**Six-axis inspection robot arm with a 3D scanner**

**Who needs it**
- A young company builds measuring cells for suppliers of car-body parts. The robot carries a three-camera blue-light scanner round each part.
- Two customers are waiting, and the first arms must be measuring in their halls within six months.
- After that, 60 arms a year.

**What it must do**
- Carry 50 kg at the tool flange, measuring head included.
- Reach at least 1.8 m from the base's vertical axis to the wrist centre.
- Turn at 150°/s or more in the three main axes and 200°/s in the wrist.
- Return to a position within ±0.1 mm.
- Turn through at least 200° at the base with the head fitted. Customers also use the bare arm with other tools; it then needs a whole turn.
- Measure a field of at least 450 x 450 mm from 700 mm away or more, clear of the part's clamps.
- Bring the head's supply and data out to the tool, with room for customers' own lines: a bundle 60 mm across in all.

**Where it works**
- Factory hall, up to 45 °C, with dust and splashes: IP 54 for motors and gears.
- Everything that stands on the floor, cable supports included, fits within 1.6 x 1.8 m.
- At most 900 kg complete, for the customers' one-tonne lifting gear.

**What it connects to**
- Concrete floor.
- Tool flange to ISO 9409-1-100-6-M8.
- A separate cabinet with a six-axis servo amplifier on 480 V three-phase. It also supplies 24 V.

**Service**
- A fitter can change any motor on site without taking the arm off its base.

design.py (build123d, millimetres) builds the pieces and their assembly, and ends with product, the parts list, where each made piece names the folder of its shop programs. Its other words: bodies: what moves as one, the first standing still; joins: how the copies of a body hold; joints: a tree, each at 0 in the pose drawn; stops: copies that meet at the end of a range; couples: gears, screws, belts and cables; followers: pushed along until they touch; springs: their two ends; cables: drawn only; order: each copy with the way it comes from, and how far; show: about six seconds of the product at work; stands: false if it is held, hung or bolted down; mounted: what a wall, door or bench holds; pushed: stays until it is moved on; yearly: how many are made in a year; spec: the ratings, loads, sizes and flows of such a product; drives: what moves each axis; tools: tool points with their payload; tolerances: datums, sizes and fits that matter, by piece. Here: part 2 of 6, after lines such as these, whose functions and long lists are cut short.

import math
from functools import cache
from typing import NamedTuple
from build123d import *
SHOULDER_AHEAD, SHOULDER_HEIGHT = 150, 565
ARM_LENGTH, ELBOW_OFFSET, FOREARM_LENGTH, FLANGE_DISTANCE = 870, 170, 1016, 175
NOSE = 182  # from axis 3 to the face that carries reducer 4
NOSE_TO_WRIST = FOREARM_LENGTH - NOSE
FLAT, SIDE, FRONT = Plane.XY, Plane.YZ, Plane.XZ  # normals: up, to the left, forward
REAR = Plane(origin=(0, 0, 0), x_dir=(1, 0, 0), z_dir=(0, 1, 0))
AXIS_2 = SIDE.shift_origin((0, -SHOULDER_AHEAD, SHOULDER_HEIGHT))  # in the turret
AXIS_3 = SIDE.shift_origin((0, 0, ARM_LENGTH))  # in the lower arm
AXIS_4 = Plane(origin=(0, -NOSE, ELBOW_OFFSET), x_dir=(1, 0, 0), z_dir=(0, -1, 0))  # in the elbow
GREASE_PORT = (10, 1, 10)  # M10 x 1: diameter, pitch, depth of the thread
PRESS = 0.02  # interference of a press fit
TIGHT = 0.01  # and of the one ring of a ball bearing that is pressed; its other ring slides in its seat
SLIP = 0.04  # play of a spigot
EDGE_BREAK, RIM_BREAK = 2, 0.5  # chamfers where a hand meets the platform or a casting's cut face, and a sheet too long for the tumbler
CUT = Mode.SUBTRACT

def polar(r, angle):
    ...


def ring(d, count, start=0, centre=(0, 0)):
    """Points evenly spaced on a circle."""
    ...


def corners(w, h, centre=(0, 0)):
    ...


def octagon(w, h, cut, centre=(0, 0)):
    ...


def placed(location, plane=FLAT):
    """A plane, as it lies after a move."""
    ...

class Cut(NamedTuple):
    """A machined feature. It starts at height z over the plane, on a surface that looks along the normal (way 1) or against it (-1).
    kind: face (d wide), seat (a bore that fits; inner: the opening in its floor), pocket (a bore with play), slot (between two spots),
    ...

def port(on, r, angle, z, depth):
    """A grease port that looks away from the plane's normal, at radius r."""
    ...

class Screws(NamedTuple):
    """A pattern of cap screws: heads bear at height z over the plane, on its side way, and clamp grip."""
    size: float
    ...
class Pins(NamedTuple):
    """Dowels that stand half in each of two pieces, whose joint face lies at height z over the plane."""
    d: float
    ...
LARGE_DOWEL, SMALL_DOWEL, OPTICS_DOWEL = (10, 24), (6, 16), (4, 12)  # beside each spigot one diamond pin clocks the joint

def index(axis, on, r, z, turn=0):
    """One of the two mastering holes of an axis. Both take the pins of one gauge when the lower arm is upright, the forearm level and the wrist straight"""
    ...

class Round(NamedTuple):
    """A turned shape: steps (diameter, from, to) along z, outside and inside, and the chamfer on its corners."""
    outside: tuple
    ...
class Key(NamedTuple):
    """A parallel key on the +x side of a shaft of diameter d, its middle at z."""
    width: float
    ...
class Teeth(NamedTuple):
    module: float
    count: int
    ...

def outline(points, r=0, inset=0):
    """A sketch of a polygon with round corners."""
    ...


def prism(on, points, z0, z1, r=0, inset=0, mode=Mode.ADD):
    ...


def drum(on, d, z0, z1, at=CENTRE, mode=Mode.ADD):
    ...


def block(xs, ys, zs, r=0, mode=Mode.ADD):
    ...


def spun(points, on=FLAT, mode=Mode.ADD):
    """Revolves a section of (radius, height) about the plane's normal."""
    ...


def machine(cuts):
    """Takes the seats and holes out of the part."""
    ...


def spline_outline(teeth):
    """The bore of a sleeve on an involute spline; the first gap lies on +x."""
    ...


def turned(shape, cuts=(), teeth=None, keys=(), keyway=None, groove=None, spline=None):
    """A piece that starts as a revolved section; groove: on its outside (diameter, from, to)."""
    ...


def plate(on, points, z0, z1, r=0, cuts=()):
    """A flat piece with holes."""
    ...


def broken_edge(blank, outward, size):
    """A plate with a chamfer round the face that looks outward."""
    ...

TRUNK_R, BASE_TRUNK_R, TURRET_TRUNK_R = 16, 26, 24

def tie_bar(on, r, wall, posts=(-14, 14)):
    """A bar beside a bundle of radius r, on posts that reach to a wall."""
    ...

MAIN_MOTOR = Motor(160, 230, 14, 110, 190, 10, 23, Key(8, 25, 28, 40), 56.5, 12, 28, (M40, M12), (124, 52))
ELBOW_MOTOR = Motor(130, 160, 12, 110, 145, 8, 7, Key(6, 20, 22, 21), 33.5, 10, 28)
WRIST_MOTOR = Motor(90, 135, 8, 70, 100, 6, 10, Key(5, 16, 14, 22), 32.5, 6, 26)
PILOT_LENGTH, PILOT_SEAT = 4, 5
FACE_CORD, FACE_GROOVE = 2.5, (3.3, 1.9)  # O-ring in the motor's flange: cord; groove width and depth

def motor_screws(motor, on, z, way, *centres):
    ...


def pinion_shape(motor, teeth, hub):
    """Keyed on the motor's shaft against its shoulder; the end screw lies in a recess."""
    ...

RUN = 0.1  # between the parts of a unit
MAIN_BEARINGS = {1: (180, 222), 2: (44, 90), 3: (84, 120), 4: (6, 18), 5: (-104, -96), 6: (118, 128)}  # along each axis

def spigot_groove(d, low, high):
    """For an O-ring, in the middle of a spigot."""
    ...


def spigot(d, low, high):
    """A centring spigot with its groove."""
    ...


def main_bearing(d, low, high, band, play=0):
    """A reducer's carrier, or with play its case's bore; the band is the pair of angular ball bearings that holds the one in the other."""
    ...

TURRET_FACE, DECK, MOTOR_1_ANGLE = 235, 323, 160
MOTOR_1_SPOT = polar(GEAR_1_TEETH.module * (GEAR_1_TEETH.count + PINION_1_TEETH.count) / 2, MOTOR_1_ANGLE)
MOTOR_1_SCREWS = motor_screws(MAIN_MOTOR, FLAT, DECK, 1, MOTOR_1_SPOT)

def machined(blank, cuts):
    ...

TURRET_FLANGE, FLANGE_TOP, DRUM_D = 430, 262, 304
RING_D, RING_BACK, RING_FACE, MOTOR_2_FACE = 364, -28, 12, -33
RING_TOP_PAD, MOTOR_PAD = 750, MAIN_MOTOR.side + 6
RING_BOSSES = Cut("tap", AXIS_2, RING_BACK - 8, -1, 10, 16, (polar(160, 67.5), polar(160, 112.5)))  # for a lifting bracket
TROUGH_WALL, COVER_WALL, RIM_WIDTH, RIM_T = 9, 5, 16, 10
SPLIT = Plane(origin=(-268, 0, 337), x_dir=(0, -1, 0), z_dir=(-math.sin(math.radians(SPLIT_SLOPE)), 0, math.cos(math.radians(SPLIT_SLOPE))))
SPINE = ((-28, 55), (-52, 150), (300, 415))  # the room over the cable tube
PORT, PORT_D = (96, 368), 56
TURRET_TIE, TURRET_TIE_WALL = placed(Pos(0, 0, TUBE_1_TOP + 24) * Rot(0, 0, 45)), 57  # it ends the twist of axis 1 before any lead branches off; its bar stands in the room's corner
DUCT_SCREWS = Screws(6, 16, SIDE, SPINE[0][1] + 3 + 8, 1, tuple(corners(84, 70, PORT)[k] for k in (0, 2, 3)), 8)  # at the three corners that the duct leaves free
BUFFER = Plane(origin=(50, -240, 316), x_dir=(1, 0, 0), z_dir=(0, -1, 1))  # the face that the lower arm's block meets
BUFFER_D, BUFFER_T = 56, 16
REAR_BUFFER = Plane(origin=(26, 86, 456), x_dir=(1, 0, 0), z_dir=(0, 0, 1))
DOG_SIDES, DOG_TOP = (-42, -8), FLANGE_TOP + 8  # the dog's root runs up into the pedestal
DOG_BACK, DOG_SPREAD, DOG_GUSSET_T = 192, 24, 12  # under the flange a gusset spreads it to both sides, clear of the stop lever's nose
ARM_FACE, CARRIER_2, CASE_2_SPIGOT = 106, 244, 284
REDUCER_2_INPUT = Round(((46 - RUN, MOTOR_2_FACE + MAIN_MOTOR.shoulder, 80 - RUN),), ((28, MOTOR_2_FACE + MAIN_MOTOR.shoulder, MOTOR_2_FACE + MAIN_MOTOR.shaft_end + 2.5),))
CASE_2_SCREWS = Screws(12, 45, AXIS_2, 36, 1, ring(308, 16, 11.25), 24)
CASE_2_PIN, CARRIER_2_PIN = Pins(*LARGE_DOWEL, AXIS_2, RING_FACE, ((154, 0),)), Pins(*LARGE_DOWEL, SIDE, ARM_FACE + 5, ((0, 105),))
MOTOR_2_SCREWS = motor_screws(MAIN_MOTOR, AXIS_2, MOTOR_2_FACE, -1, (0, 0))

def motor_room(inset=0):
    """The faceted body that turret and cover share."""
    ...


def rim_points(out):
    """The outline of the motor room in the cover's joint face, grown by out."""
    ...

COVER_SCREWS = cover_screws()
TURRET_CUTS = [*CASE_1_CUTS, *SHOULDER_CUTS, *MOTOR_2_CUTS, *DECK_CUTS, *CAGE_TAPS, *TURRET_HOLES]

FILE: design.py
def turret_blank():
    ahead, high = -SHOULDER_AHEAD, SHOULDER_HEIGHT
    with BuildPart() as turret:
        add(motor_room())
        prism(SPLIT, rim_points(RIM_WIDTH), -RIM_T - 2, 0, r=8)
        split(bisect_by=SPLIT, keep=Keep.BOTTOM)
        add(motor_room(TROUGH_WALL), mode=CUT)
        spun([(0, TURRET_FACE), (182, TURRET_FACE), (182, TURRET_FACE + 3), (TURRET_FLANGE / 2, TURRET_FACE + 3), (TURRET_FLANGE / 2, FLANGE_TOP - 4), (TURRET_FLANGE / 2 - 4, FLANGE_TOP),
              (DRUM_D / 2 + 4, FLANGE_TOP), (DRUM_D / 2, FLANGE_TOP + 5), (DRUM_D / 2 - 2, DECK - 12), (DRUM_D / 2 - 10, DECK - 4), (0, DECK - 4)])
        drum(FLAT, 104, FLANGE_TOP, DECK - 4, (MOTOR_1_SPOT,))
        # a rib across the trough, by which the vises hold the casting
        prism(FRONT, ((-237, 316), (-229, 316), (-229, 394), (-248, 394), (-248, 388), (-237, 384)), -150, 140)
        prism(FLAT, corners(MOTOR_PAD, MOTOR_PAD, MOTOR_1_SPOT), DECK - 28, DECK, r=12)
        # the shoulder ring on its pedestal
        spun([(0, RING_BACK), (RING_D / 2 - 5, RING_BACK), (RING_D / 2, RING_BACK + 5), (RING_D / 2, RING_FACE - 6), (RING_D / 2 - 4, RING_FACE - 3), (170, RING_FACE - 3), (170, RING_FACE), (0, RING_FACE)], AXIS_2)
        prism(SIDE, ((ahead - 174, high - 36), (ahead - 62, FLANGE_TOP - 6), (ahead + 96, FLANGE_TOP - 6), (ahead + 172, high - 40)), RING_BACK + 2, RING_FACE - 5)
        prism(SIDE, ((ahead - 158, high - 96), (ahead - 66, FLANGE_TOP - 8), (ahead - 40, FLANGE_TOP - 8), (ahead - 110, high - 96)), RING_BACK + 10, RING_BACK + 28)
        prism(AXIS_2, corners(MOTOR_PAD, MOTOR_PAD), MOTOR_2_FACE, RING_BACK + 1, r=12)
        block((RING_BACK + 1, RING_FACE - 5), (ahead - 24, ahead + 24), (RING_TOP_PAD - 16, RING_TOP_PAD), r=5)
        drum(AXIS_2, 30, RING_BOSSES.z, RING_BACK + 1, RING_BOSSES.at)
        prism(SIDE, octagon(SPINE[1][1] - SPINE[1][0], SPINE[2][1] - SPINE[2][0], 8, (sum(SPINE[1]) / 2, sum(SPINE[2]) / 2)), *SPINE[0])
        prism(SIDE, corners(102, 88, PORT), SPINE[0][1] - 16, SPINE[0][1] + 3, r=8)
        # the buffers' bosses, ribs on the drum, and the dog of axis 1
        prism(BUFFER, octagon(66, 66, 12), -BUFFER_T - 42, -BUFFER_T)
        drum(REAR_BUFFER, BUFFER_D - 2, SPINE[2][1] - 1 - REAR_BUFFER.origin.Z, -BUFFER_T)
        block((18, 82), (-205, -110), (FLANGE_TOP - 4, 318), r=6)
        for angle in (-36, -100, -150):
            prism(placed(Rot(0, 0, angle), FRONT), ((140, FLANGE_TOP - 2), (184, FLANGE_TOP - 2), (160, 312), (140, 312)), -9, 9)
        prism(SIDE, ((-DOG_BACK, DOG_TOP), (-220, DOG_TOP), (-232, 250), (-232, 226), (-250, 196), (-250, 180), (-222, 180), (-DOG_BACK, 195)), *DOG_SIDES, r=3)
        prism(FRONT, ((DOG_SIDES[0], 196), (DOG_SIDES[1], 196), (DOG_SIDES[1] + DOG_SPREAD, TURRET_FACE + 5), (DOG_SIDES[0] - DOG_SPREAD, TURRET_FACE + 5)), DOG_BACK, DOG_BACK + DOG_GUSSET_T)
        # rooms of the gears and ways of the cables
        spun([(0, TURRET_FACE), (128, TURRET_FACE), (128, 279), (124, 283), (33, 283), (33, DECK), (0, DECK)], mode=CUT)
        drum(FLAT, 76, 246, DECK, (MOTOR_1_SPOT,), CUT)
        spun([(0, MOTOR_2_FACE), (40, MOTOR_2_FACE), (40, -12), (104, -12), (110, -6), (110, RING_FACE), (0, RING_FACE)], AXIS_2, CUT)
        drum(AXIS_2, 24, -13, -2, MOTOR_2_SCREWS.at)
        prism(SIDE, corners(176, 82, (49, DECK + 40)), -45, 39, r=10, mode=CUT)
        drum(SIDE, PORT_D, 30, 60, (PORT,), CUT)
        drum(FLAT, 18, 600, 640, MOTOR_1_SCREWS.at[:1], CUT)  # a notch in the rim lets a driver down to this screw
        tie_bar(TURRET_TIE, TURRET_TRUNK_R, TURRET_TIE_WALL)
    return turret.part


def make_turret():
    return machined(turret_blank(), TURRET_CUTS)


COVER_CUTS = [Cut("face", SPLIT, 0, -1, 900), *COVER_SCREWS.holes()]


def turret_cover_blank():
    with BuildPart() as cover:
        add(motor_room())
        fillet(cover.edges(), 4)
        prism(SPLIT, rim_points(RIM_WIDTH), 0, RIM_T, r=8)
        split(bisect_by=SPLIT, keep=Keep.TOP)
        add(motor_room(COVER_WALL), mode=CUT)
    return cover.part


def make_turret_cover():
    return machined(turret_cover_blank(), COVER_CUTS)


def make_buffer():
    with BuildPart() as buffer:
        prism(FLAT, ring(BUFFER_D, 10), -BUFFER_T, 0, r=4)
        drum(FLAT, 10, -BUFFER_T - 16, -BUFFER_T)
    return buffer.part


def make_grommet():
    """Split, so that it closes round the harness in the turret's port."""
    return turned(Round(((PORT_D + 0.4, 41, DUCT_FACE.z), (PORT_D + 6, DUCT_FACE.z, DUCT_FACE.z + 3)), ((2 * TRUNK_R, 41, DUCT_FACE.z + 3),), 1))


def make_shoulder_input():
    return turned(REDUCER_2_INPUT, keyway=MAIN_MOTOR.key)


# The duct takes the harness round the lower arm to axis 2, and is open under its lid; both lie behind the hose
DUCT_IN, DUCT_OUT, DUCT_WALL, DUCT_MOUTH, DUCT_MOUTH_D, DUCT_LID_T = 252, 342, 5, 200, 128, 3
DUCT_OUTLINE = ((-235, 530), (-228, 612), (-165, 652), (-92, 630), (134, 392), (134, 330), (80, 330), (-190, 478))
DUCT_NECK = octagon(72, 72, 21, PORT)
DUCT_TIE = Plane(origin=(295, 16, 432), x_dir=(0, -0.625, -0.78), z_dir=(0, -0.78, 0.625))  # the turret's end of the length that axis 2 flexes
DUCT_LID_SCREWS = Screws(5, 12, SIDE, DUCT_OUT + DUCT_LID_T, 1, ((40, 361), (-100, 438), (-206, 509), (-224, 570), (-128, 632), (-14, 536), (100, 416)), DUCT_LID_T)
DUCT_FACE = Cut("face", SIDE, SPINE[0][1] + 3, -1, 150, at=(PORT,))
DUCT_FLANGE_T, DUCT_PAD_D = 6, 14
DUCT_SEATS = Cut("face", SIDE, DUCT_SCREWS.z, 1, DUCT_PAD_D, at=DUCT_SCREWS.at)  # raised pads, milled for the screws' heads
DUCT_FACES, DUCT_HOLES = [DUCT_FACE, Cut("face", SIDE, DUCT_OUT, 1, 1400)], [*DUCT_SCREWS.holes(), *DUCT_LID_SCREWS.taps()]


def cable_duct_blank():
    start = DUCT_FACE.z
    with BuildPart() as duct:
        prism(SIDE, DUCT_OUTLINE, DUCT_IN, DUCT_OUT, r=24)
        prism(SIDE, DUCT_NECK, start, DUCT_IN + 1)
        prism(SIDE, corners(102, 88, PORT), start, start + DUCT_FLANGE_T, r=8)
        drum(SIDE, DUCT_PAD_D, start, DUCT_SEATS.z, DUCT_SEATS.at)
        prism(SIDE, DUCT_OUTLINE, DUCT_IN + DUCT_WALL - 1, DUCT_OUT, r=24 - DUCT_WALL, inset=DUCT_WALL, mode=CUT)
        drum(SIDE, 13, DUCT_OUT - 18, DUCT_OUT, DUCT_LID_SCREWS.at)
        prism(SIDE, DUCT_NECK, start, DUCT_IN + 8, inset=DUCT_WALL - 1, mode=CUT)
        drum(AXIS_2, DUCT_MOUTH_D, DUCT_MOUTH, DUCT_IN + 1)
        drum(AXIS_2, DUCT_MOUTH_D - 8, DUCT_MOUTH, DUCT_IN + DUCT_WALL, mode=CUT)
        tie_bar(DUCT_TIE, TRUNK_R, DUCT_TIE.origin.X - DUCT_IN - DUCT_WALL / 2)
    return duct.part


def make_cable_duct():
    return machined(cable_duct_blank(), DUCT_HOLES)


def duct_lid_blank():
    return plate(SIDE, DUCT_OUTLINE, DUCT_OUT, DUCT_OUT + DUCT_LID_T, 24, DUCT_LID_SCREWS.holes())


def make_duct_lid():
    return broken_edge(duct_lid_blank(), SIDE.z_dir, RIM_BREAK)


# ================================================================ lower arm (z from axis 2 to axis 3)
ARM_ROWS = ((0, 110, 196, 156), (90, 110, 216, 140), (160, 110, 232, 119), (230, 110, 238, 101), (300, 113, 240, 89), (400, 130, 240, 84),
            (500, 138, 240, 82), (650, 141, 240, 80), (730, 142, 238, 84), (800, 142, 233, 102), (870, 142, 230, 112))  # z, inner x, outer x, half width
ARM_WALL, ARM_EDGE = 10, 18  # the wall, and the two covers on the outer side
HUB_D, HUB_WALL, SKIRT_START, SKIRT_END = 320, 150, 68, 202
ARM_HEAD_D, ARM_HEAD_FACE, ARM_HEAD_WALL, ARM_HEAD_RIM = 232, 138, 165, 236
SKIRT_OUTLINE = ((66, 200), (66, -52), (111, -72), (111, -200), (148, -200), (148, -72), (204, -64), (204, 200))  # x, z
STOP_BLOCK = ((-38, 186), (-105, 170), (-105, 290), (-60, 290), (-38, 270))  # y, z; it meets the buffer 2 degrees past the forward end of axis 2
REAR_STOP_BLOCK = ((40, 205), (100, 205), (100, 275), (40, 275))  # and this one the rear buffer
STOP_ENDS, STOP_ROOT = (26, 8), 128  # x of their free ends and of their roots
STOP_CORE_D, STOP_CORE_SPOTS = 32, ((-66, 230), (68, 238))  # both blocks are hollow, cored through these holes from inside the arm
STOP_RIB_H, STOP_RIB_T = 35, 8  # two ribs across the arm's inside carry the blocks' roots to both side walls
STOP_RIB_FLANK = ((-4, STOP_RIB_T / 2 + 7), (3, STOP_RIB_T / 2), (STOP_RIB_H, STOP_RIB_T / 2))  # height over the wall, half width
STOP_RIBS = (REAR_STOP_BLOCK[0][1] + STOP_RIB_T / 2, REAR_STOP_BLOCK[-1][1] - STOP_RIB_T / 2)  # z
ARM_LUG = ((70, 700), (108, 770), (70, 790))  # y, z; beside the way of the elbow's stop block
HUB_SCREWS = Screws(12, 60, SIDE, HUB_WALL - 2, 1, tuple(polar(105, 90 + a + 13 * k) for a in (60, 180, 300) for k in range(-2, 3)), 37, 2)
HUB_BOLTS = Screws(16, 65, SIDE, HUB_WALL - 2, 1, tuple(polar(74, 90 + a + b) for a in (60, 180, 300) for b in (-12, 12)), 37, 2)
COVER_T = 3
HEAD_COVER = tuple(polar(113, a) for a in range(-20, 201, 20)) + ((-80, -128), (80, -128))
HEAD_COVER_SCREWS = Screws(6, 16, AXIS_3, ARM_HEAD_RIM + COVER_T, 1, tuple(polar(103, a) for a in (-20, 20, 60, 120, 160, 200)) + ((-70, -117), (70, -117)), COVER_T)
WINDOW_MIDDLE, WINDOW_RIM = (0, 310), 244
WINDOW_COVER = corners(124, 150, WINDOW_MIDDLE)
WINDOW_SCREWS = Screws(6, 16, SIDE, WINDOW_RIM + COVER_T, 1, corners(104, 130, WINDOW_MIDDLE), COVER_T)
ARM_TIE = Plane(origin=(184, *WINDOW_MIDDLE), x_dir=(0, -1, 0), z_dir=(0, 0, 1))

# Axis 3: hollow reducer, 36.75 to 1
ELBOW_FACE, CARRIER_3, CASE_3_SPIGOT, MOTOR_3_FACE = 72, 170, 184, -2
REDUCER_3_CASE = Round((*spigot(CASE_3_SPIGOT, 64, ELBOW_FACE), (236, ELBOW_FACE, 132)), main_bearing(CARRIER_3 + RUN, 64, 132, MAIN_BEARINGS[3], RUN))
REDUCER_3_CARRIER = Round(main_bearing(CARRIER_3 - SLIP, 64, ARM_HEAD_FACE + 5, MAIN_BEARINGS[3]), ((95, 64, 91), (47, 91, ARM_HEAD_FACE + 5)))
REDUCER_3_INPUT = Round(((95 - RUN, 44, 91 - RUN),), ((56, 44, 49), (48, 49, 91 - RUN)))
CARRIER_3_SCREWS = Screws(16, 45, AXIS_3, ARM_HEAD_WALL - 2, 1, ring(132, 8, 22.5), 20, 2)
CASE_3_SCREWS = Screws(10, 50, SIDE, 102, 1, ring(212, 12)[1:], 30, 30)
CARRIER_3_PIN, CASE_3_PIN = Pins(*LARGE_DOWEL, AXIS_3, ARM_HEAD_FACE + 5, ((66, 0),)), Pins(*LARGE_DOWEL, SIDE, ELBOW_FACE, (polar(106, 195),))
GEAR_3_TEETH = Teeth(2, 86, 24, 44)
GEAR_3 = Round(((60 + TIGHT, 8, 18), (66, 18, 24), (GEAR_3_TEETH.tip(), 24, 44), (56 - SLIP, 44, 48)), ((48, 8, 48),))
GEAR_3_SCREWS = Screws(6, 25, FLAT, 31, -1, ring(80, 6), 13, 7)
BEARING_3, SEAL_3 = (60, 78, 10), (45, 62, 8)
TUBE_3 = Round(((45, -12, 137), (47 - SLIP, 137, 143), (80, 143, 148)), ((39, -12, 148),), 0.8)
TUBE_3_GROOVE = spigot_groove(47, 137, 143)
TUBE_3_SCREWS = Screws(5, 16, FLAT, 148, 1, ring(66, 4, 45), 5)
PINION_3_TEETH = Teeth(2, 24, 25, 47)
PINION_3 = pinion_shape(ELBOW_MOTOR, PINION_3_TEETH, 38)
MOTOR_3_SPOT = (GEAR_3_TEETH.module * (GEAR_3_TEETH.count + PINION_3_TEETH.count) / 2, 0)
MOTOR_3_SCREWS = motor_screws(ELBOW_MOTOR, SIDE, MOTOR_3_FACE, -1, MOTOR_3_SPOT)
REDUCER_2_CASE_CUTS = [*CASE_2_SCREWS.holes(FLAT), *CASE_2_PIN.holes(-1, FLAT)]
REDUCER_2_CARRIER_CUTS = [*HUB_SCREWS.taps(FLAT), *HUB_BOLTS.taps(FLAT), *CARRIER_2_PIN.holes(1, FLAT)]
REDUCER_3_CASE_CUTS = [*CASE_3_SCREWS.holes(FLAT), *CASE_3_PIN.holes(-1, FLAT)]
REDUCER_3_CARRIER_CUTS = [*CARRIER_3_SCREWS.taps(FLAT), *TUBE_3_SCREWS.taps(), *CARRIER_3_PIN.holes(1, FLAT)]

HUB_CUTS = [Cut("face", SIDE, ARM_FACE, -1, 280), Cut("seat", SIDE, ARM_FACE, -1, CARRIER_2, 5), *CARRIER_2_PIN.holes(-1), *HUB_SCREWS.holes(), *HUB_BOLTS.holes(),
            Cut("face", SIDE, WINDOW_RIM, 1, 220, at=(WINDOW_MIDDLE,)), *WINDOW_SCREWS.taps()]
ARM_HEAD_CUTS = [Cut("face", AXIS_3, ARM_HEAD_FACE, -1, 210), Cut("seat", AXIS_3, ARM_HEAD_FACE, -1, CARRIER_3, 5, inner=92), *CARRIER_3_PIN.holes(-1),
                 Cut("face", AXIS_3, ARM_HEAD_RIM, 1, 330), *CARRIER_3_SCREWS.holes(), *HEAD_COVER_SCREWS.taps()]
ARM_INDEXES = [index(2, SIDE, HUB_D / 2, 88), index(3, AXIS_3, ARM_HEAD_D / 2, 160)]
ARM_CUTS = [*HUB_CUTS, *ARM_HEAD_CUTS, *ARM_INDEXES]


def arm_row(z):
    """The section's sizes at z, on smooth curves through the rows."""
    k = max(i for i in range(len(ARM_ROWS) - 1) if ARM_ROWS[i][0] <= z)
    before, a, b, after = (ARM_ROWS[min(max(i, 0), len(ARM_ROWS) - 1)] for i in range(k - 1, k + 3))
    step, t = b[0] - a[0], (z - a[0]) / (b[0] - a[0])
    return [(1 + 2 * t) * (1 - t) ** 2 * a[i] + t * t * (3 - 2 * t) * b[i] + step * t * (1 - t) * (
        (1 - t) * (b[i] - before[i]) / (b[0] - before[0]) - t * (after[i] - a[i]) / (after[0] - a[0])) for i in (1, 2, 3)]


def arm_loft(low, high, wall=0, mode=Mode.ADD):
    sections = []
    for z in (low + (high - low) * k / 14 for k in range(15)):
        inner, outer, half = arm_row(z)
        sections.append(FLAT.offset(z) * outline(corners(outer - inner - 2 * wall, 2 * (half - wall), ((inner + outer) / 2, 0)), ARM_EDGE - wall))
    loft(sections, mode=mode)


def lower_arm_blank():
    r = HUB_D / 2
    with BuildPart() as arm:
        spun([(146, SKIRT_START), (r - 4, SKIRT_START), (r, SKIRT_START + 5), (r, SKIRT_END - 8), (r - 7, SKIRT_END), (120, SKIRT_END), (120, 112), (146, 112)], SIDE)
        prism(FRONT, SKIRT_OUTLINE, -HUB_D, HUB_D, r=16, mode=Mode.INTERSECT)
        spun([(0, ARM_FACE), (134, ARM_FACE), (134, ARM_FACE + 3), (r - 8, ARM_FACE + 3), (r - 2, ARM_FACE + 8), (r - 2, HUB_WALL - 5), (r - 8, HUB_WALL), (0, HUB_WALL)], SIDE)
        arm_loft(10, ARM_LENGTH - 4)
        head = ARM_HEAD_D / 2
        spun([(0, ARM_HEAD_FACE), (98, ARM_HEAD_FACE), (98, ARM_HEAD_FACE + 3), (head - 6, ARM_HEAD_FACE + 3), (head, ARM_HEAD_FACE + 9), (head, ARM_HEAD_RIM - 9), (head - 5, ARM_HEAD_RIM - 4), (0, ARM_HEAD_RIM - 4)], AXIS_3)
        prism(AXIS_3, corners(300, 270, (0, 1)), ARM_HEAD_RIM - 2, ARM_HEAD_RIM + 20, mode=CUT)
        prism(AXIS_3, HEAD_COVER, ARM_HEAD_RIM - 30, ARM_HEAD_RIM, r=10, inset=0.5)
        for stop, end in zip((STOP_BLOCK, REAR_STOP_BLOCK), STOP_ENDS):
            prism(SIDE, stop, end, STOP_ROOT, r=6)
            prism(SIDE, stop, end + ARM_WALL, ARM_ROWS[0][1] - 1, r=3, inset=ARM_WALL, mode=CUT)
        prism(SIDE, ARM_LUG, ELBOW_STOP_END + 2, ELBOW_STOP_END + 32, r=5)
        arm_loft(80, ARM_LENGTH - 70, ARM_WALL, CUT)
        for z in STOP_RIBS:
            inner, _, half = arm_row(z)
            prism(FRONT, [(inner + ARM_WALL + high, z + side * wide) for side in (-1, 1) for high, wide in STOP_RIB_FLANK[::-side]], 7 - half, half - 7, r=2)
        drum(SIDE, STOP_CORE_D, STOP_ROOT - 30, STOP_ROOT + 2, STOP_CORE_SPOTS, CUT)
        drum(SIDE, 250, 112, HUB_WALL)
        prism(SIDE, WINDOW_COVER, WINDOW_RIM - 24, WINDOW_RIM, r=8)
        prism(SIDE, corners(84, 110, WINDOW_MIDDLE), WINDOW_RIM - 26, WINDOW_RIM, r=14, mode=CUT)
        drum(AXIS_3, 196, ARM_HEAD_FACE + 4, ARM_HEAD_WALL)
        drum(AXIS_3, 24, ARM_HEAD_RIM - 28, ARM_HEAD_RIM - 3, HEAD_COVER_SCREWS.at[-2:])
        spun([(0, HUB_WALL), (120, HUB_WALL), (126, HUB_WALL + 6), (130, 260), (0, 260)], SIDE, CUT)
        spun([(0, 130), (46, 130), (46, ARM_HEAD_WALL), (86, ARM_HEAD_WALL), (92, ARM_HEAD_WALL + 6), (94, 260), (0, 260)], AXIS_3, CUT)
        tie_bar(ARM_TIE, TRUNK_R, 64)
    return arm.part


def make_lower_arm():
    return machined(lower_arm_blank(), ARM_CUTS)


def make_arm_head_cover():
    return plate(AXIS_3, HEAD_COVER, ARM_HEAD_RIM, ARM_HEAD_RIM + COVER_T, 10, HEAD_COVER_SCREWS.holes())


def make_arm_window_cover():
    return plate(SIDE, WINDOW_COVER, WINDOW_RIM, WINDOW_RIM + COVER_T, 8, WINDOW_SCREWS.holes())


def make_elbow_gear():
    return turned(GEAR_3, GEAR_3_SCREWS.holes(), GEAR_3_TEETH)


def make_elbow_pinion():
    return turned(PINION_3, teeth=PINION_3_TEETH, keyway=ELBOW_MOTOR.key)


def make_elbow_cable_tube():
    return turned(TUBE_3, TUBE_3_SCREWS.holes(), groove=TUBE_3_GROOVE)


# ================================================================ elbow (origin on axis 3; sizes on AXIS_4 count forward from the nose)
GEARBOX_FRONT, GEARBOX_REAR, MOTOR_PLATE_T = -45, -90, 20
WRIST_MOTOR_FACE = GEARBOX_REAR - MOTOR_PLATE_T
GEARBOX = ((-124, 100), (-110, 114), (108, 114), (122, 100), (122, -100), (78, -100), (78, -232), (-200, -232), (-200, -114), (-160, -72), (-124, -72))
GEARBOX_TOP = ELBOW_OFFSET + 117
LOWER_PROFILE = ((-92, -66), (155, -94), (220, -52), (240, 40), (238, 74), (165, 125), (78, 124), (10, 80), (-58, 40), (-92, 36))  # y, z of the side plate
UPPER_PROFILE = ((-92, 283), (101, 283), (151, 252), (192, 156), (176, 60), (-92, 30))
HOOD_RIGHT, HOOD_STEP, HOOD_LEFT, HOOD_EDGE, HOOD_FLOOR, HOOD_WALL = -200, -124, 122, -3, 128, 6
ELBOW_DISC, ELBOW_STOP_END = 252, 156
ELBOW_STOP = tuple(polar(r, 143 + a) for r, a in ((146, -6.5), (186, -5.5), (186, 5.5), (146, 6.5)))  # it meets the lower arm 3 to 4 degrees past each end of axis 3
ELBOW_TIE = placed(Pos(-34, 0, 0), SIDE)
SIDE_PLATE_T = 4
SIDE_SCREWS = Screws(6, 16, SIDE, HOOD_RIGHT - SIDE_PLATE_T, -1, ((161, 114), (81, 113), (13, 69), (-56, 29), (-54, -60), (37, -70), (129, -81), (211, -45), (229, 64)), SIDE_PLATE_T)
HOOD_SCREWS = Screws(6, 50, AXIS_4, GEARBOX_FRONT - 6, 1, ((-111, 99), (109, 99), (113, -32)), 39, 9)
MOTOR_COVER_SCREWS = HOOD_SCREWS._replace(at=((-189, -140), (-120, -223), (-30, -223)))
HOOD_SEAM, HOOD_GAP = (*LOWER_PROFILE[:-2], (-92, 71)), 2  # the cover of motor 3 comes off sideways, then the hood slides back over that motor
HOOD_PADS = ((-52, 208), (-54, 124))  # y, z: seats for a user's equipment
HOOD_FEEDS = tuple((HOOD_STEP + HOOD_WALL / 2 + 2, z - ELBOW_OFFSET) for _, z in HOOD_PADS)  # inside, the wall is as thick as the pads from them to their risers
HOOD_LIP = ((HOOD_EDGE, 12), (-20, 170), (HOOD_FLOOR - 5, HOOD_FLOOR + 1))  # x, y, z; over the wall of axis 3

# Axis 4: hollow reducer, 57 to 1, whose pair of angular ball bearings carries the forearm. Three concentric wheels behind it take the three wrist motors' pinions
CASE_4_SPIGOT, CARRIER_4, FOREARM_FACE, OUTPUT_4_SPIGOT = 150, 148, 62, 110
NEEDLES_30, NEEDLES_12, SEAL_30, SEAL_12 = (30, 37, 12), (12, 16, 10), (30, 42, 7), (12, 22, 7)
REDUCER_4_CASE = Round((*spigot(CASE_4_SPIGOT, -8, 0), (196, 0, 20)), ((76, -8, -6), (82, -6, -3), (76, -3, 3), *main_bearing(CARRIER_4 + RUN, 3, 20, MAIN_BEARINGS[4], RUN)))
REDUCER_4_CARRIER = Round((*main_bearing(CARRIER_4, 3 + RUN, 20.5, MAIN_BEARINGS[4]), (163, 20.5, FOREARM_FACE), (OUTPUT_4_SPIGOT - SLIP, FOREARM_FACE, FOREARM_FACE + 4)),
                          ((76, 3 + RUN, 11), (34, 11, 13), (NEEDLES_30[1] - PRESS, 13, 27), (SEAL_30[1], 27, 35), (46, 35, FOREARM_FACE + 4)))
REDUCER_4_INPUT = Round(((76 - RUN, -34, RUN - 6), (82 - RUN, RUN - 6, -3 - RUN), (76 - RUN, -3 - RUN, 11 - RUN)), ((50, -34, -29), (44, -29, 11 - RUN)))
CASE_4_SCREWS = Screws(8, 35, AXIS_4, 20, 1, ring(178, 12, 15), 20)
CASE_4_PIN, CARRIER_4_PIN = Pins(*LARGE_DOWEL, AXIS_4, 0, ((89, 0),)), Pins(*SMALL_DOWEL, FLAT, FOREARM_FACE, ((73.5, 0),))
REDUCER_4_CASE_CUTS = [*CASE_4_SCREWS.holes(FLAT), *CASE_4_PIN.holes(-1, FLAT)]
WRIST_STAGES = {4: (1.5, 30, 60, -48), 5: (1.5, 30, 60, -66), 6: (1.25, 53, 55, -84)}  # module, teeth of pinion and wheel, the wheel's rear face
WHEEL_TEETH = {axis: Teeth(module, count, low, low + 14) for axis, (module, _, count, low) in WRIST_STAGES.items()}
PINION_TEETH = {axis: Teeth(*WRIST_STAGES[axis][:2], t.low - 1 - WRIST_MOTOR_FACE, t.high + 1 - WRIST_MOTOR_FACE) for axis, t in WHEEL_TEETH.items()}
WRIST_PINIONS = {axis: pinion_shape(WRIST_MOTOR, teeth, 28) for axis, teeth in PINION_TEETH.items()}
WRIST_MOTOR_SPOTS = {4: (54, 40.5), 5: (-40.5, 54), 6: (-54, -40.5)}  # each 67.5 from the axis
WRIST_MOTOR_SCREWS = motor_screws(WRIST_MOTOR, AXIS_4, WRIST_MOTOR_FACE, -1, *WRIST_MOTOR_SPOTS.values())
BEARING_6001, BEARING_6801, BEARING_6006, BEARING_61806, BEARING_61808 = (12, 28, 8), (12, 21, 5), (30, 55, 13), (30, 42, 7), (40, 52, 7)
WHEEL_4 = Round(((WHEEL_TEETH[4].tip(), -48, -34), (50 - SLIP, -34, -30)), ((BEARING_61806[1], -48, -41), (39, -41, -30)))
WHEEL_4_SCREWS = Screws(5, 16, FLAT, -42, -1, ring(62, 6), 8, 6)
# Each long shaft has a greased involute spline at both ends, and behind it a needle or ball bearing and a lip seal toward the dry forearm
OUTER_SPLINE, INNER_SPLINE = Teeth(0.8, 35, 45, 64), Teeth(0.5, 21, 74, 92)

WHEEL_5 = Round(((WHEEL_TEETH[5].tip(), -66, -52), (33.5, -52, -48), (30 + TIGHT, -48, -41), (30 - TIGHT, -41, 35), (OUTER_SPLINE.tip(), 35, OUTER_SPLINE.high)),
                ((BEARING_6801[1], -66, -61), (17, -61, 41), (14.5, 41, 44), (NEEDLES_12[1] - PRESS, 44, 56), (SEAL_12[1], 56, OUTER_SPLINE.high)), 0.8)
WHEEL_6 = Round(((12 + TIGHT, -98, -90), (16, -90, -84), (WHEEL_TEETH[6].tip(), -84, -70), (14, -70, -66), (12 + TIGHT, -66, -61), (12 - TIGHT, -61, 65), (INNER_SPLINE.tip(), 65, INNER_SPLINE.high)), edge=0.8)
WAVE_WASHER, WAVE_SHIM = (23, 27.6, 0.3, 1.4), (22, 27.8, 0.5)  # 3.4 high when free, it pushes the three wheels' ball bearings together with 40 N
WAVE_FLOOR = WHEEL_6.outside[0][1] - WAVE_WASHER[3] - WAVE_SHIM[2]
MOTOR_PLATE = ((-106, 84), (-88, 106), (88, 106), (104, 84), (104, 0), (96, -56), (-9, -56), (-9, -104), (-106, -104))
PLATE_SCREWS = Screws(6, 35, AXIS_4, WRIST_MOTOR_FACE, -1, ((16, 97), (78, 97), (-97, 60), (-97, 18), (88, -22), (56, -26), (-24, -95), (-90, -95)), MOTOR_PLATE_T)
PLATE_DOWELS, PLATE_DOWEL = ((47, 97), (-57, -95)), (6, 20)
DOWEL_LINE = math.degrees(math.atan2(PLATE_DOWELS[1][1] - PLATE_DOWELS[0][1], PLATE_DOWELS[1][0] - PLATE_DOWELS[0][0]))
USER_PLATE, USER_PLATE_T = corners(236, 104, (-78, -170)), 6
USER_SCREWS = Screws(5, 16, AXIS_4, GEARBOX_FRONT + 3 + USER_PLATE_T, 1, tuple((x, y) for x in (-74, 28) for y in (-127, -213)), USER_PLATE_T)
USER_SOCKET, USER_SOCKET_SIZE, USER_SOCKET_HOLES = (-150, -170), (54, 90), (40, 76)
USER_SOCKET_SCREWS = Screws(4, 10, AXIS_4, GEARBOX_FRONT + 3 + USER_PLATE_T + 4, 1, corners(*USER_SOCKET_HOLES, USER_SOCKET), 4)
USER_PLUGS = ((4, -193), (-41, -205))  # for optional air lines
USER_CAP, USER_CAP_HOLE = (-36, -156), 22  # and for an optional lamp
GUIDE_PLATE_T = 8
GUIDE_PLATE_SCREWS = Screws(8, 25, FLAT, GEARBOX_TOP + GUIDE_PLATE_T, 1, tuple((x, -114) for x in (-90, -68, 92)), GUIDE_PLATE_T)

HOOD_HOLES = HOOD_SCREWS._replace(at=HOOD_SCREWS.at + MOTOR_COVER_SCREWS.at).holes()
CASE_3_CUTS = [
    Cut("face", SIDE, ELBOW_FACE, 1, 244), Cut("seat", SIDE, ELBOW_FACE, 1, CASE_3_SPIGOT, 9), Cut("pocket", SIDE, ELBOW_FACE - 9, 1, 180, 42),
    Cut("seat", SIDE, 21, 1, BEARING_3[1], 13, inner=50), Cut("pocket", SIDE, 8, 1, 70, 2, inner=50), Cut("seat", SIDE, 6, 1, SEAL_3[1], 10, inner=50), *CASE_3_SCREWS.taps(), *CASE_3_PIN.holes(1)]
MOTOR_3_CUTS = [Cut("face", SIDE, MOTOR_3_FACE, -1, 200, at=(MOTOR_3_SPOT,)), Cut("seat", SIDE, MOTOR_3_FACE, -1, ELBOW_MOTOR.pilot, PILOT_SEAT, (MOTOR_3_SPOT,), 60), *MOTOR_3_SCREWS.taps()]
NOSE_CUTS = [
    Cut("face", AXIS_4, 0, 1, 210), Cut("seat", AXIS_4, 0, 1, CASE_4_SPIGOT, 9, inner=100), *CASE_4_SCREWS.taps(), *CASE_4_PIN.holes(1),
    Cut("face", AXIS_4, GEARBOX_FRONT + 3, 1, 280, at=((-78, -170),)), *USER_SCREWS.taps(), *HOOD_HOLES]
GUIDE_SEAT = Cut("face", FLAT, GEARBOX_TOP, 1, 300, at=((0, -114),))
GEARBOX_REAR_CUTS = [Cut("face", AXIS_4, GEARBOX_REAR, -1, 700), Cut("ream", AXIS_4, GEARBOX_REAR, -1, 6, 10, PLATE_DOWELS)]
ELBOW_PORTS = [port(SIDE, MOTOR_3_SPOT[0] + 42, 0, 36, 16), port(SIDE, ELBOW_DISC / 2, -135, 34, 38),
               *[port(AXIS_4, r, angle, -67, r - 78)._replace(at=((WRIST_MOTOR_SPOTS[4][1], -67),)) for r, angle in ((HOOD_LEFT, 0), (-HOOD_STEP, 180))]]
ELBOW_HOLES = [*PLATE_SCREWS.taps(), *GUIDE_PLATE_SCREWS.taps(), *ELBOW_PORTS, index(3, SIDE, ELBOW_DISC / 2, 45), index(4, AXIS_4, 104, -16)]
ELBOW_CUTS = [*CASE_3_CUTS, *MOTOR_3_CUTS, *NOSE_CUTS, GUIDE_SEAT, *GEARBOX_REAR_CUTS, *ELBOW_HOLES]


def elbow_housing_blank():
    disc = ELBOW_DISC / 2
    with BuildPart() as elbow:
        prism(AXIS_4, GEARBOX, GEARBOX_REAR, GEARBOX_FRONT, r=6)
        chamfer(elbow.faces().sort_by(Axis.Y)[-1].edges(), EDGE_BREAK)
        drum(SIDE, ELBOW_DISC + 4, ELBOW_FACE - 3, 130, mode=CUT)
        prism(AXIS_4, corners(150, 180, (56, -152)), GEARBOX_REAR, GEARBOX_REAR + 2, r=10, mode=CUT)  # relief beside the machined face
        prism(AXIS_4, corners(150, 76, (-92, -170)), GEARBOX_REAR, GEARBOX_FRONT, r=10, mode=CUT)
        prism(AXIS_4, USER_PLATE, GEARBOX_FRONT, GEARBOX_FRONT + 3, r=6)
        chamfer(elbow.faces().sort_by(Axis.Y)[0].edges(), EDGE_BREAK / 2)
        prism(AXIS_4, corners(150, 70, (-98, -170)), GEARBOX_FRONT - 1, GEARBOX_FRONT + 3, r=10, mode=CUT)
        prism(AXIS_4, corners(*USER_SOCKET_SIZE, USER_SOCKET), GEARBOX_FRONT, GEARBOX_FRONT + 3, r=6, mode=CUT)  # room for the tips of the socket's screws
        drum(AXIS_4, 18, GEARBOX_FRONT, GEARBOX_FRONT + 3, USER_PLUGS, CUT)
        spun([(0, GEARBOX_FRONT), (110, GEARBOX_FRONT), (105, GEARBOX_FRONT + 6), (103, -8), (99, -3), (99, -1), (98, 0), (0, 0)], AXIS_4)
        drum(AXIS_4, 44, GEARBOX_FRONT, -16, ((-84, 66), (84, 66)))
        block((-104, 104), (-132, -96), (GEARBOX_TOP - 8, GEARBOX_TOP), r=6)
        prism(SIDE, ELBOW_STOP, 100, ELBOW_STOP_END, r=4)
        # the wall of axis 3, with its gear case and the seat of its motor
        prism(SIDE, ((-94, -64), (155, -92), (218, -50), (238, 40), (236, 74), (176, HOOD_FLOOR - 6), (-20, HOOD_FLOOR - 6), (-94, 60)), 1, 13, r=8)
        spun([(0, -10), (38, -10), (42, 2), (disc - 26, 2), (disc - 4, 14), (disc, 20), (disc, ELBOW_FACE - 7), (disc - 4, ELBOW_FACE - 3), (119, ELBOW_FACE - 3), (119, ELBOW_FACE - 1), (118, ELBOW_FACE), (0, ELBOW_FACE)], SIDE)
        prism(SIDE, corners(132, 132, (MOTOR_3_SPOT[0] + 1, 0)), MOTOR_3_FACE, 24, r=12)
        drum(SIDE, 84, 20, 58, (MOTOR_3_SPOT,))
        tie_bar(ELBOW_TIE, TRUNK_R, 36, posts=(13,))
        block((-26, -8), (-5, 5), (-36, -26))
        drum(SIDE, 50, -10, 30, mode=CUT)
        drum(SIDE, 60, MOTOR_3_FACE, 49, (MOTOR_3_SPOT,), CUT)
        drum(AXIS_4, 100, GEARBOX_REAR, 0, mode=CUT)
        drum(AXIS_4, 56, GEARBOX_REAR, -30, tuple(WRIST_MOTOR_SPOTS.values()), CUT)
        drum(AXIS_4, PINION_TEETH[6].tip() + 7, GEARBOX_REAR, -62, (WRIST_MOTOR_SPOTS[6],), CUT)
    return elbow.part


def make_elbow_housing():
    return machined(elbow_housing_blank(), ELBOW_CUTS)


DOWEL_SLOT = Cut("slot", AXIS_4, GEARBOX_REAR, 1, 6 + SLIP, 12, ring(4, 2, DOWEL_LINE, PLATE_DOWELS[1]))  # the second dowel only clocks the plate
MOTOR_PLATE_SEATS = [Cut("seat", AXIS_4, GEARBOX_REAR, 1, BEARING_6001[1], GEARBOX_REAR - WAVE_FLOOR), DOWEL_SLOT,
                     Cut("seat", AXIS_4, WRIST_MOTOR_FACE, -1, WRIST_MOTOR.pilot, PILOT_SEAT, (WRIST_MOTOR_SPOTS[4], WRIST_MOTOR_SPOTS[5]), 52),
                     Cut("seat", AXIS_4, WRIST_MOTOR_FACE, -1, WRIST_MOTOR.pilot, MOTOR_PLATE_T, (WRIST_MOTOR_SPOTS[6],), WRIST_MOTOR.pilot - 3)]
MOTOR_PLATE_HOLES = [Cut("ream through", AXIS_4, GEARBOX_REAR, 1, 6, MOTOR_PLATE_T, PLATE_DOWELS[:1]), *WRIST_MOTOR_SCREWS.taps()]  # blind, over the grease


def motor_plate_blank():
    with BuildPart() as motor_plate:
        prism(AXIS_4, MOTOR_PLATE, WRIST_MOTOR_FACE, GEARBOX_REAR, r=6)
        for seat in MOTOR_PLATE_SEATS[-2:]:
            drum(AXIS_4, seat.inner, WRIST_MOTOR_FACE, GEARBOX_REAR, seat.at, CUT)
    return motor_plate.part


def make_motor_plate():
    return machined(motor_plate_blank(), [*MOTOR_PLATE_SEATS, *MOTOR_PLATE_HOLES, *PLATE_SCREWS.holes()])


HOOD_FACE = Cut("face", AXIS_4, GEARBOX_REAR, 1, 700)
HOOD_CUTS = [HOOD_FACE, *HOOD_SCREWS.taps(), Cut("tap through", SIDE, HOOD_STEP - 4, -1, 8, HOOD_WALL + 4, tuple((y + dy, z) for y, z in HOOD_PADS for dy in (-18, 62)))]
MOTOR_COVER_FACES, MOTOR_COVER_HOLES = [HOOD_FACE, Cut("face", SIDE, HOOD_RIGHT, -1, 700)], [*MOTOR_COVER_SCREWS.taps(), *SIDE_SCREWS.taps()]


@cache
def hood_shell():
    """The hood over the wrist motors and the cover of motor 3, as one."""
    front = GEARBOX_REAR
    with BuildPart() as hood:
        prism(SIDE, UPPER_PROFILE, HOOD_STEP, HOOD_LEFT)
        fillet(hood.edges().filter_by(lambda e: e.center().Y > -90 and e.center().Z > 100), 12)
        block((HOOD_EDGE, 200), (-100, 300), (0, HOOD_FLOOR), mode=CUT)
        prism(SIDE, LOWER_PROFILE, HOOD_RIGHT, HOOD_EDGE)
        fillet(hood.edges().filter_by(Axis.X).filter_by(lambda e: e.center().Y > 150 and e.center().Z < 100), 16)
        for y, z in HOOD_PADS:
            prism(SIDE, corners(108, 30, (y + 22, z)), HOOD_STEP - 4, HOOD_STEP, r=5)
        with BuildPart(mode=CUT) as room:
            prism(SIDE, UPPER_PROFILE, HOOD_STEP + HOOD_WALL, HOOD_LEFT - HOOD_WALL, inset=HOOD_WALL)
            block((HOOD_STEP + HOOD_WALL, HOOD_LEFT - HOOD_WALL), (-93, -80), (36, 283 - HOOD_WALL))
            fillet(room.edges().filter_by(lambda e: e.center().Z > 200 and e.center().Y > -90 and e.length > 20), 7)
            block((HOOD_EDGE - HOOD_WALL, 200), (HOOD_GAP - NOSE - WRIST_MOTOR_FACE, 300), (0, HOOD_FLOOR + HOOD_WALL), mode=CUT)
            prism(SIDE, LOWER_PROFILE, HOOD_RIGHT + 8, HOOD_EDGE, r=11, inset=HOOD_WALL)
            block((HOOD_RIGHT + 8, HOOD_EDGE), (-93, -70), (-61, 31))
            block((HOOD_EDGE - 10, HOOD_EDGE), (-93, 150), (30, HOOD_FLOOR))
            block((HOOD_STEP + HOOD_WALL, HOOD_EDGE), (-93, 0), (20, 60))
            prism(SIDE, LOWER_PROFILE, HOOD_RIGHT, HOOD_RIGHT + 8, r=8, inset=11)
        block(*HOOD_LIP)
        for spot in HOOD_FEEDS:
            prism(AXIS_4, corners(HOOD_WALL + 4, 30, spot), front - 12, front)
        drum(SIDE, 16, HOOD_RIGHT, HOOD_RIGHT + 24, SIDE_SCREWS.at)
        drum(AXIS_4, 17, front - 22, front, HOOD_HOLES[0].at)
        for x, y in MOTOR_COVER_SCREWS.at[1:]:
            prism(AXIS_4, corners(12, 12, (x, y - 6)), front - 22, front)
    return hood.part


def elbow_hood_blank():
    with BuildPart() as hood:
        add(hood_shell())
        prism(SIDE, HOOD_SEAM, HOOD_RIGHT, HOOD_EDGE + HOOD_GAP, inset=-HOOD_GAP, mode=CUT)
        (_, lip_edge), (lip_front, lip_rear), (lip_bottom, lip_top) = HOOD_LIP  # the floor steps down to the lip with an even wall
        along = (lip_front + HOOD_WALL, lip_rear - HOOD_WALL)
        block((HOOD_EDGE - HOOD_WALL, lip_edge - HOOD_WALL), along, (lip_top, HOOD_FLOOR + HOOD_WALL), mode=CUT)
        block((HOOD_EDGE - HOOD_WALL, HOOD_EDGE + HOOD_GAP), along, (lip_bottom, lip_top), mode=CUT)
    return hood.part


def motor_cover_blank():
    with BuildPart() as cover:
        add(hood_shell())
        prism(SIDE, HOOD_SEAM, HOOD_RIGHT, HOOD_EDGE, mode=Mode.INTERSECT)
    return cover.part


def make_elbow_hood():
    return machined(elbow_hood_blank(), HOOD_CUTS)


def make_motor_cover():
    return machined(motor_cover_blank(), MOTOR_COVER_HOLES)


def elbow_side_plate_blank():
    return plate(SIDE, LOWER_PROFILE, HOOD_RIGHT - SIDE_PLATE_T, HOOD_RIGHT, 16, SIDE_SCREWS.holes())


def make_elbow_side_plate():
    return broken_edge(elbow_side_plate_blank(), -SIDE.z_dir, RIM_BREAK)


USER_PLATE_CUTS = [*USER_SCREWS.holes(), *USER_SOCKET_SCREWS.taps(through=USER_PLATE_T), Cut("tap through", AXIS_4, GEARBOX_FRONT + 3 + USER_PLATE_T, 1, 10, USER_PLATE_T, USER_PLUGS)]


def make_user_plate():
    with BuildPart() as panel:
        prism(AXIS_4, USER_PLATE, GEARBOX_FRONT + 3, GEARBOX_FRONT + 3 + USER_PLATE_T, r=6)
        prism(AXIS_4, corners(30, 60, USER_SOCKET), GEARBOX_FRONT, GEARBOX_FRONT + 10, r=3, mode=CUT)
        drum(AXIS_4, USER_CAP_HOLE, GEARBOX_FRONT, GEARBOX_FRONT + 10, (USER_CAP,), CUT)
        machine(USER_PLATE_CUTS)
    return panel.part


def make_user_cap():
    """Its barb catches behind the plate."""
    r, back = USER_CAP_HOLE / 2 - 0.1, -USER_PLATE_T
    with BuildPart() as cap:
        spun([(0, 2), (r - 1.2, 2), (r - 1.2, back - 3), (r - 0.4, back - 3), (r + 0.6, back), (r, back), (r, 0), (17, 0), (17, 2), (12, 5), (0, 6)])
        for turn in (0, 90):
            prism(placed(Rot(0, 0, turn)), corners(30, 3), back - 3, -0.5, mode=CUT)
    return cap.part


def make_user_socket():
    """With its hinged lid shut."""
    with BuildPart() as socket:
        prism(FLAT, corners(*USER_SOCKET_SIZE), 0, 4, r=4)
        prism(FLAT, corners(42, 66), 4, 26, r=4)
        prism(FLAT, corners(52, 44), 12, 20, r=2)
        prism(FLAT, corners(30, 52), 26, 30, r=3)
        prism(FLAT, corners(28, 56), -14, 0, r=2)
        drum(FLAT, 4.5, 0, 4, corners(*USER_SOCKET_HOLES), CUT)
    return socket.part


def make_roll_pinion():
    return turned(WRIST_PINIONS[4], teeth=PINION_TEETH[4], keyway=WRIST_MOTOR.key)


def make_bend_pinion():
    return turned(WRIST_PINIONS[5], teeth=PINION_TEETH[5], keyway=WRIST_MOTOR.key)


def make_twist_pinion():
    return turned(WRIST_PINIONS[6], teeth=PINION_TEETH[6], keyway=WRIST_MOTOR.key)


def make_roll_wheel():
    return turned(WHEEL_4, WHEEL_4_SCREWS.holes(), WHEEL_TEETH[4])


def make_bend_wheel():
    return turned(WHEEL_5, teeth=WHEEL_TEETH[5], spline=OUTER_SPLINE)


def make_twist_wheel():
    return turned(WHEEL_6, teeth=WHEEL_TEETH[6], spline=INNER_SPLINE)


# ================================================================ forearm and its shafts (z forward from the nose)
WRIST_FACE = 169  # behind the wrist centre
FOREARM_END = NOSE_TO_WRIST - WRIST_FACE
FOREARM_D, FOREARM_WALL, FOREARM_FLANGE_D, FOREARM_FLANGE_END = 127, 8, 170, 129
FOREARM_SCREWS = Screws(8, 85, FLAT, FOREARM_FLANGE_END, 1, ring(147, 12, 15), FOREARM_FLANGE_END - FOREARM_FACE)
WRIST_SCREWS = Screws(8, 45, REAR, 146, -1, ring(110, 10, 18), WRIST_FACE - 146, 2)
WRIST_PIN = Pins(*SMALL_DOWEL, REAR, WRIST_FACE, ((55, 0),))
WRIST_IN_FOREARM = placed(Pos(0, 0, NOSE_TO_WRIST) * Rot(180, 0, 0))
FOREARM_PLUG = Cut("tap through", REAR, FOREARM_D / 2 + 8, 1, 10, 10 + FOREARM_WALL, ((0, -200),))  # the drain of the dry tube
CENTRING_D = 55
FOREARM_CUTS = [
    Cut("face", FLAT, FOREARM_FACE, -1, 180), Cut("seat", FLAT, FOREARM_FACE, -1, OUTPUT_4_SPIGOT, 5, inner=90),
    Cut("through", FLAT, FOREARM_FACE, -1, 9, FOREARM_SCREWS.grip, FOREARM_SCREWS.at), *CARRIER_4_PIN.holes(-1),
    Cut("face", FLAT, FOREARM_END, 1, 140), Cut("pocket", FLAT, FOREARM_END, 1, CENTRING_D + 2 * FACE_GROOVE[0], FACE_GROOVE[1], inner=46),
    Cut("seat", FLAT, FOREARM_END - FACE_GROOVE[1], 1, CENTRING_D, 6 - FACE_GROOVE[1], inner=46), *WRIST_SCREWS.taps(WRIST_IN_FOREARM), *WRIST_PIN.holes(-1, WRIST_IN_FOREARM), FOREARM_PLUG]
FOREARM_SCREW_SEAT = Cut("face", FLAT, FOREARM_SCREWS.z, 1, 180)  # the back of the flange, on which the heads bear
FOREARM_INDEX = index(4, FLAT, FOREARM_FLANGE_D / 2, 75)
OUTER_STUB_SPLINE, INNER_STUB_SPLINE = OUTER_SPLINE._replace(low=185, high=204), INNER_SPLINE._replace(low=214, high=232)  # from the wrist centre
# The long shafts are precision tubes with a splined sleeve welded on each end, and have 1 of end float
OUTER_TUBE, INNER_TUBE, END_FLOAT = (32, 3), (20, 2), 0.5
OUTER_SLEEVE = Round(((40, 0, 38),), ((OUTER_SPLINE.minor(), 0, 28), (OUTER_TUBE[0] + 0.1, 28, 38)), 1)
INNER_SLEEVE = Round(((24, 0, 34),), ((INNER_SPLINE.minor(), 0, 26), (INNER_TUBE[0] + 0.1, 26, 34)), 0.8)


def sleeve_start(spline):
    return spline.run_out()[1] + END_FLOAT


def tube_ends(sleeve, wheel, stub):
    splined = sleeve.inside[0][2]
    return sleeve_start(wheel) + splined, NOSE_TO_WRIST - sleeve_start(stub) - splined


OUTER_SHAFT = (*OUTER_TUBE, *tube_ends(OUTER_SLEEVE, OUTER_SPLINE, OUTER_STUB_SPLINE))  # outside, wall, from, to
INNER_SHAFT = (*INNER_TUBE, *tube_ends(INNER_SLEEVE, INNER_SPLINE, INNER_STUB_SPLINE))


def forearm_blank():
    r, inner, flange, seat = FOREARM_D / 2, FOREARM_D / 2 - FOREARM_WALL, FOREARM_FLANGE_D / 2, FOREARM_SCREWS.z
    with BuildPart() as forearm:
        spun([(45, FOREARM_FACE), (flange, FOREARM_FACE), (flange, seat - 3), (flange - 3, seat), (r + 2, seat), (r, seat + 4), (r, FOREARM_END - 110), (r + 2.5, FOREARM_END - 70),
              (r + 2.5, FOREARM_END), (23, FOREARM_END), (23, FOREARM_END - 14), (43, FOREARM_END - 20), (44, FOREARM_END - 40), (inner, FOREARM_END - 66), (inner, FOREARM_FACE + 26), (45, FOREARM_FACE + 16)])
        drum(REAR, 22, r - 4, FOREARM_PLUG.z, FOREARM_PLUG.at)
    return forearm.part


def make_forearm():
    return machined(forearm_blank(), [*FOREARM_CUTS, FOREARM_INDEX])


def drive_shaft(outside, wall, low, high):
    with BuildPart() as shaft:
        drum(FLAT, outside, low, high)
        drum(FLAT, outside - 2 * wall, low, high, mode=CUT)
    return shaft.part


@cache
def make_sleeve(shape, spline):
    with BuildPart() as sleeve:
        spun(shape.section())
        prism(FLAT, spline_outline(spline), *shape.inside[0][1:], mode=CUT)
    return sleeve.part


def make_outer_shaft():
    return drive_shaft(*OUTER_SHAFT)


def make_inner_shaft():
    return drive_shaft(*INNER_SHAFT)


# ================================================================ wrist (origin at its centre)
class Mitre(NamedTuple):
    """A ground mitre gear, bought with its hub, bore and keyway finished; z counts from the cones' common tip."""
    module: float
    count: int
    face: float
    hub: float
    low: float
    high: float
    key: Key


LARGE_MITRE = Mitre(2, 24, 9, 36, 18.5, 46, Key(8, 18, 25, 36.5, low=True))
SMALL_MITRE = Mitre(1.5, 20, 7, 17, 10.5, 26, Key(3, 14, 10, 18.7))
NECK_D, BARREL_D, BARREL_END, DISC_D, DISC_FACE, DISC_BACK = 70, 74, 48, 144, -50, -26
NECK_BEARINGS, STUB_NEEDLES, STUB_BEARING = (LARGE_MITRE.high, 150), 27, 186  # where each starts
OUTER_STUB = Round(((25 + PRESS, LARGE_MITRE.low, LARGE_MITRE.high), (30 + TIGHT, LARGE_MITRE.high, 59), (36, 59, 150), (30 + TIGHT, 150, 163), (30 - TIGHT, 163, 175), (OUTER_SPLINE.tip(), 175, OUTER_STUB_SPLINE.high)),
                   ((18, LARGE_MITRE.low, 26.5), (NEEDLES_12[1] - PRESS, 26.5, 37), (14.5, 37, 40), (17, 40, STUB_BEARING), (BEARING_6801[1], STUB_BEARING, 196), (SEAL_12[1], 196, OUTER_STUB_SPLINE.high)), 0.8)
CIRCLIP_GROOVE = (22, 191.5, 192.6)  # DIN 472
STUB_SHIM = (17.5, 20.8, 0.5)  # under the circlip; its thickness is picked to take up the end play
INNER_STUB = Round(((10 + TIGHT, SMALL_MITRE.low, 26), (12 - TIGHT, 26, 42), (14, 42, STUB_BEARING), (12 + TIGHT, STUB_BEARING, 191), (12 - TIGHT, 191, 205), (INNER_SPLINE.tip(), 205, INNER_STUB_SPLINE.high)), edge=0.8)
NECK_SEAL, NECK_SHIM = (30, 47, 7), (49, 54.8, 0.5)  # the shim, under the front bearing, is picked to set the large mitres' backlash
CENTRING_RING = Round(((CENTRING_D - SLIP, 163, WRIST_FACE + 6),), ((48, 163, 165), (43, 165, 167), (NECK_SEAL[1], 167, WRIST_FACE + 6)))  # it also holds the neck's rear bearing, and is faced to fit

# Axis 5: reducer of 57 to 1, its carrier on the wrist body and its case in the housing's cheek
CARRIER_5, CASE_5_SPIGOT, CHEEK_FACE, CHEEK_BACK, CHEEK_D = 116, 136, -94, -67, 180
REDUCER_5_CASE = Round(((92, -138, -130), (122, -130, -112), (168, -112, CHEEK_FACE), *spigot(CASE_5_SPIGOT, CHEEK_FACE, -70), (CASE_5_SPIGOT - 1, -70, -56)), main_bearing(CARRIER_5 + RUN, -108, -56, MAIN_BEARINGS[5], RUN), 1)
REDUCER_5_CARRIER = Round(main_bearing(CARRIER_5 - SLIP, -108 + RUN, DISC_FACE + 4, MAIN_BEARINGS[5]), ((32, -108 + RUN, DISC_FACE + 2), (LARGE_MITRE.hub + 2, DISC_FACE + 2, DISC_FACE + 4)))
REDUCER_5_INPUT = Round(((25 + PRESS, LARGE_MITRE.low, LARGE_MITRE.high), (32 - RUN, LARGE_MITRE.high, 108 - RUN)))
# Each wrist reducer has a plugged port on its axis: through it an anvil backs the input shaft while its mitre gear is pressed on
ANVIL_PORTS = {5: Cut("port", FLAT, -138, -1, GREASE_PORT[0], 30), 6: Cut("port", FLAT, 160, 1, GREASE_PORT[0], 15)}
CASE_5_SCREWS = Screws(6, 35, SIDE, -112, -1, ring(152, 12, 15), 18)
CARRIER_5_SCREWS = Screws(8, 40, SIDE, DISC_BACK - 2, 1, tuple(polar(47, a) for a in (72, 132, 156, 180, 204, 228, 288)), 18, 2)  # on spot faces
CASE_5_PIN, CARRIER_5_PIN = Pins(*SMALL_DOWEL, SIDE, CHEEK_FACE, ((76, 0),)), Pins(*SMALL_DOWEL, SIDE, DISC_FACE + 4, (polar(47, 102),))
WRIST_BODY_PORT = port(SIDE, BARREL_D / 2, 180, 0, 12)
WRIST_BODY_HOLES = [WRIST_BODY_PORT, index(5, SIDE, DISC_D / 2, -40.5)]
WRIST_SCREW_SEAT = Cut("face", REAR, WRIST_SCREWS.z, -1, 140)  # the back of the flange, on which the heads bear
WRIST_BODY_CUTS = [
    Cut("face", REAR, WRIST_FACE, 1, 140), Cut("seat", REAR, WRIST_FACE, 1, BEARING_6006[1], WRIST_FACE - NECK_BEARINGS[0] + NECK_SHIM[2], inner=52), Cut("pocket", REAR, WRIST_FACE, 1, 51.5, WRIST_FACE - 28, inner=51.5),
    Cut("through", REAR, WRIST_FACE, 1, 9, WRIST_SCREWS.grip, WRIST_SCREWS.at), *WRIST_PIN.holes(1), *CARRIER_5_PIN.holes(-1),
    Cut("face", SIDE, DISC_FACE, -1, 150), Cut("seat", SIDE, DISC_FACE, -1, CARRIER_5, 4, inner=56), Cut("through", SIDE, DISC_FACE + 4, -1, 9, CARRIER_5_SCREWS.grip, CARRIER_5_SCREWS.at),
    Cut("face", SIDE, BARREL_END, 1, 80), Cut("seat", SIDE, BARREL_END, 1, BEARING_61808[1] - TIGHT, 15, inner=46), CARRIER_5_SCREWS.holes()[0]]
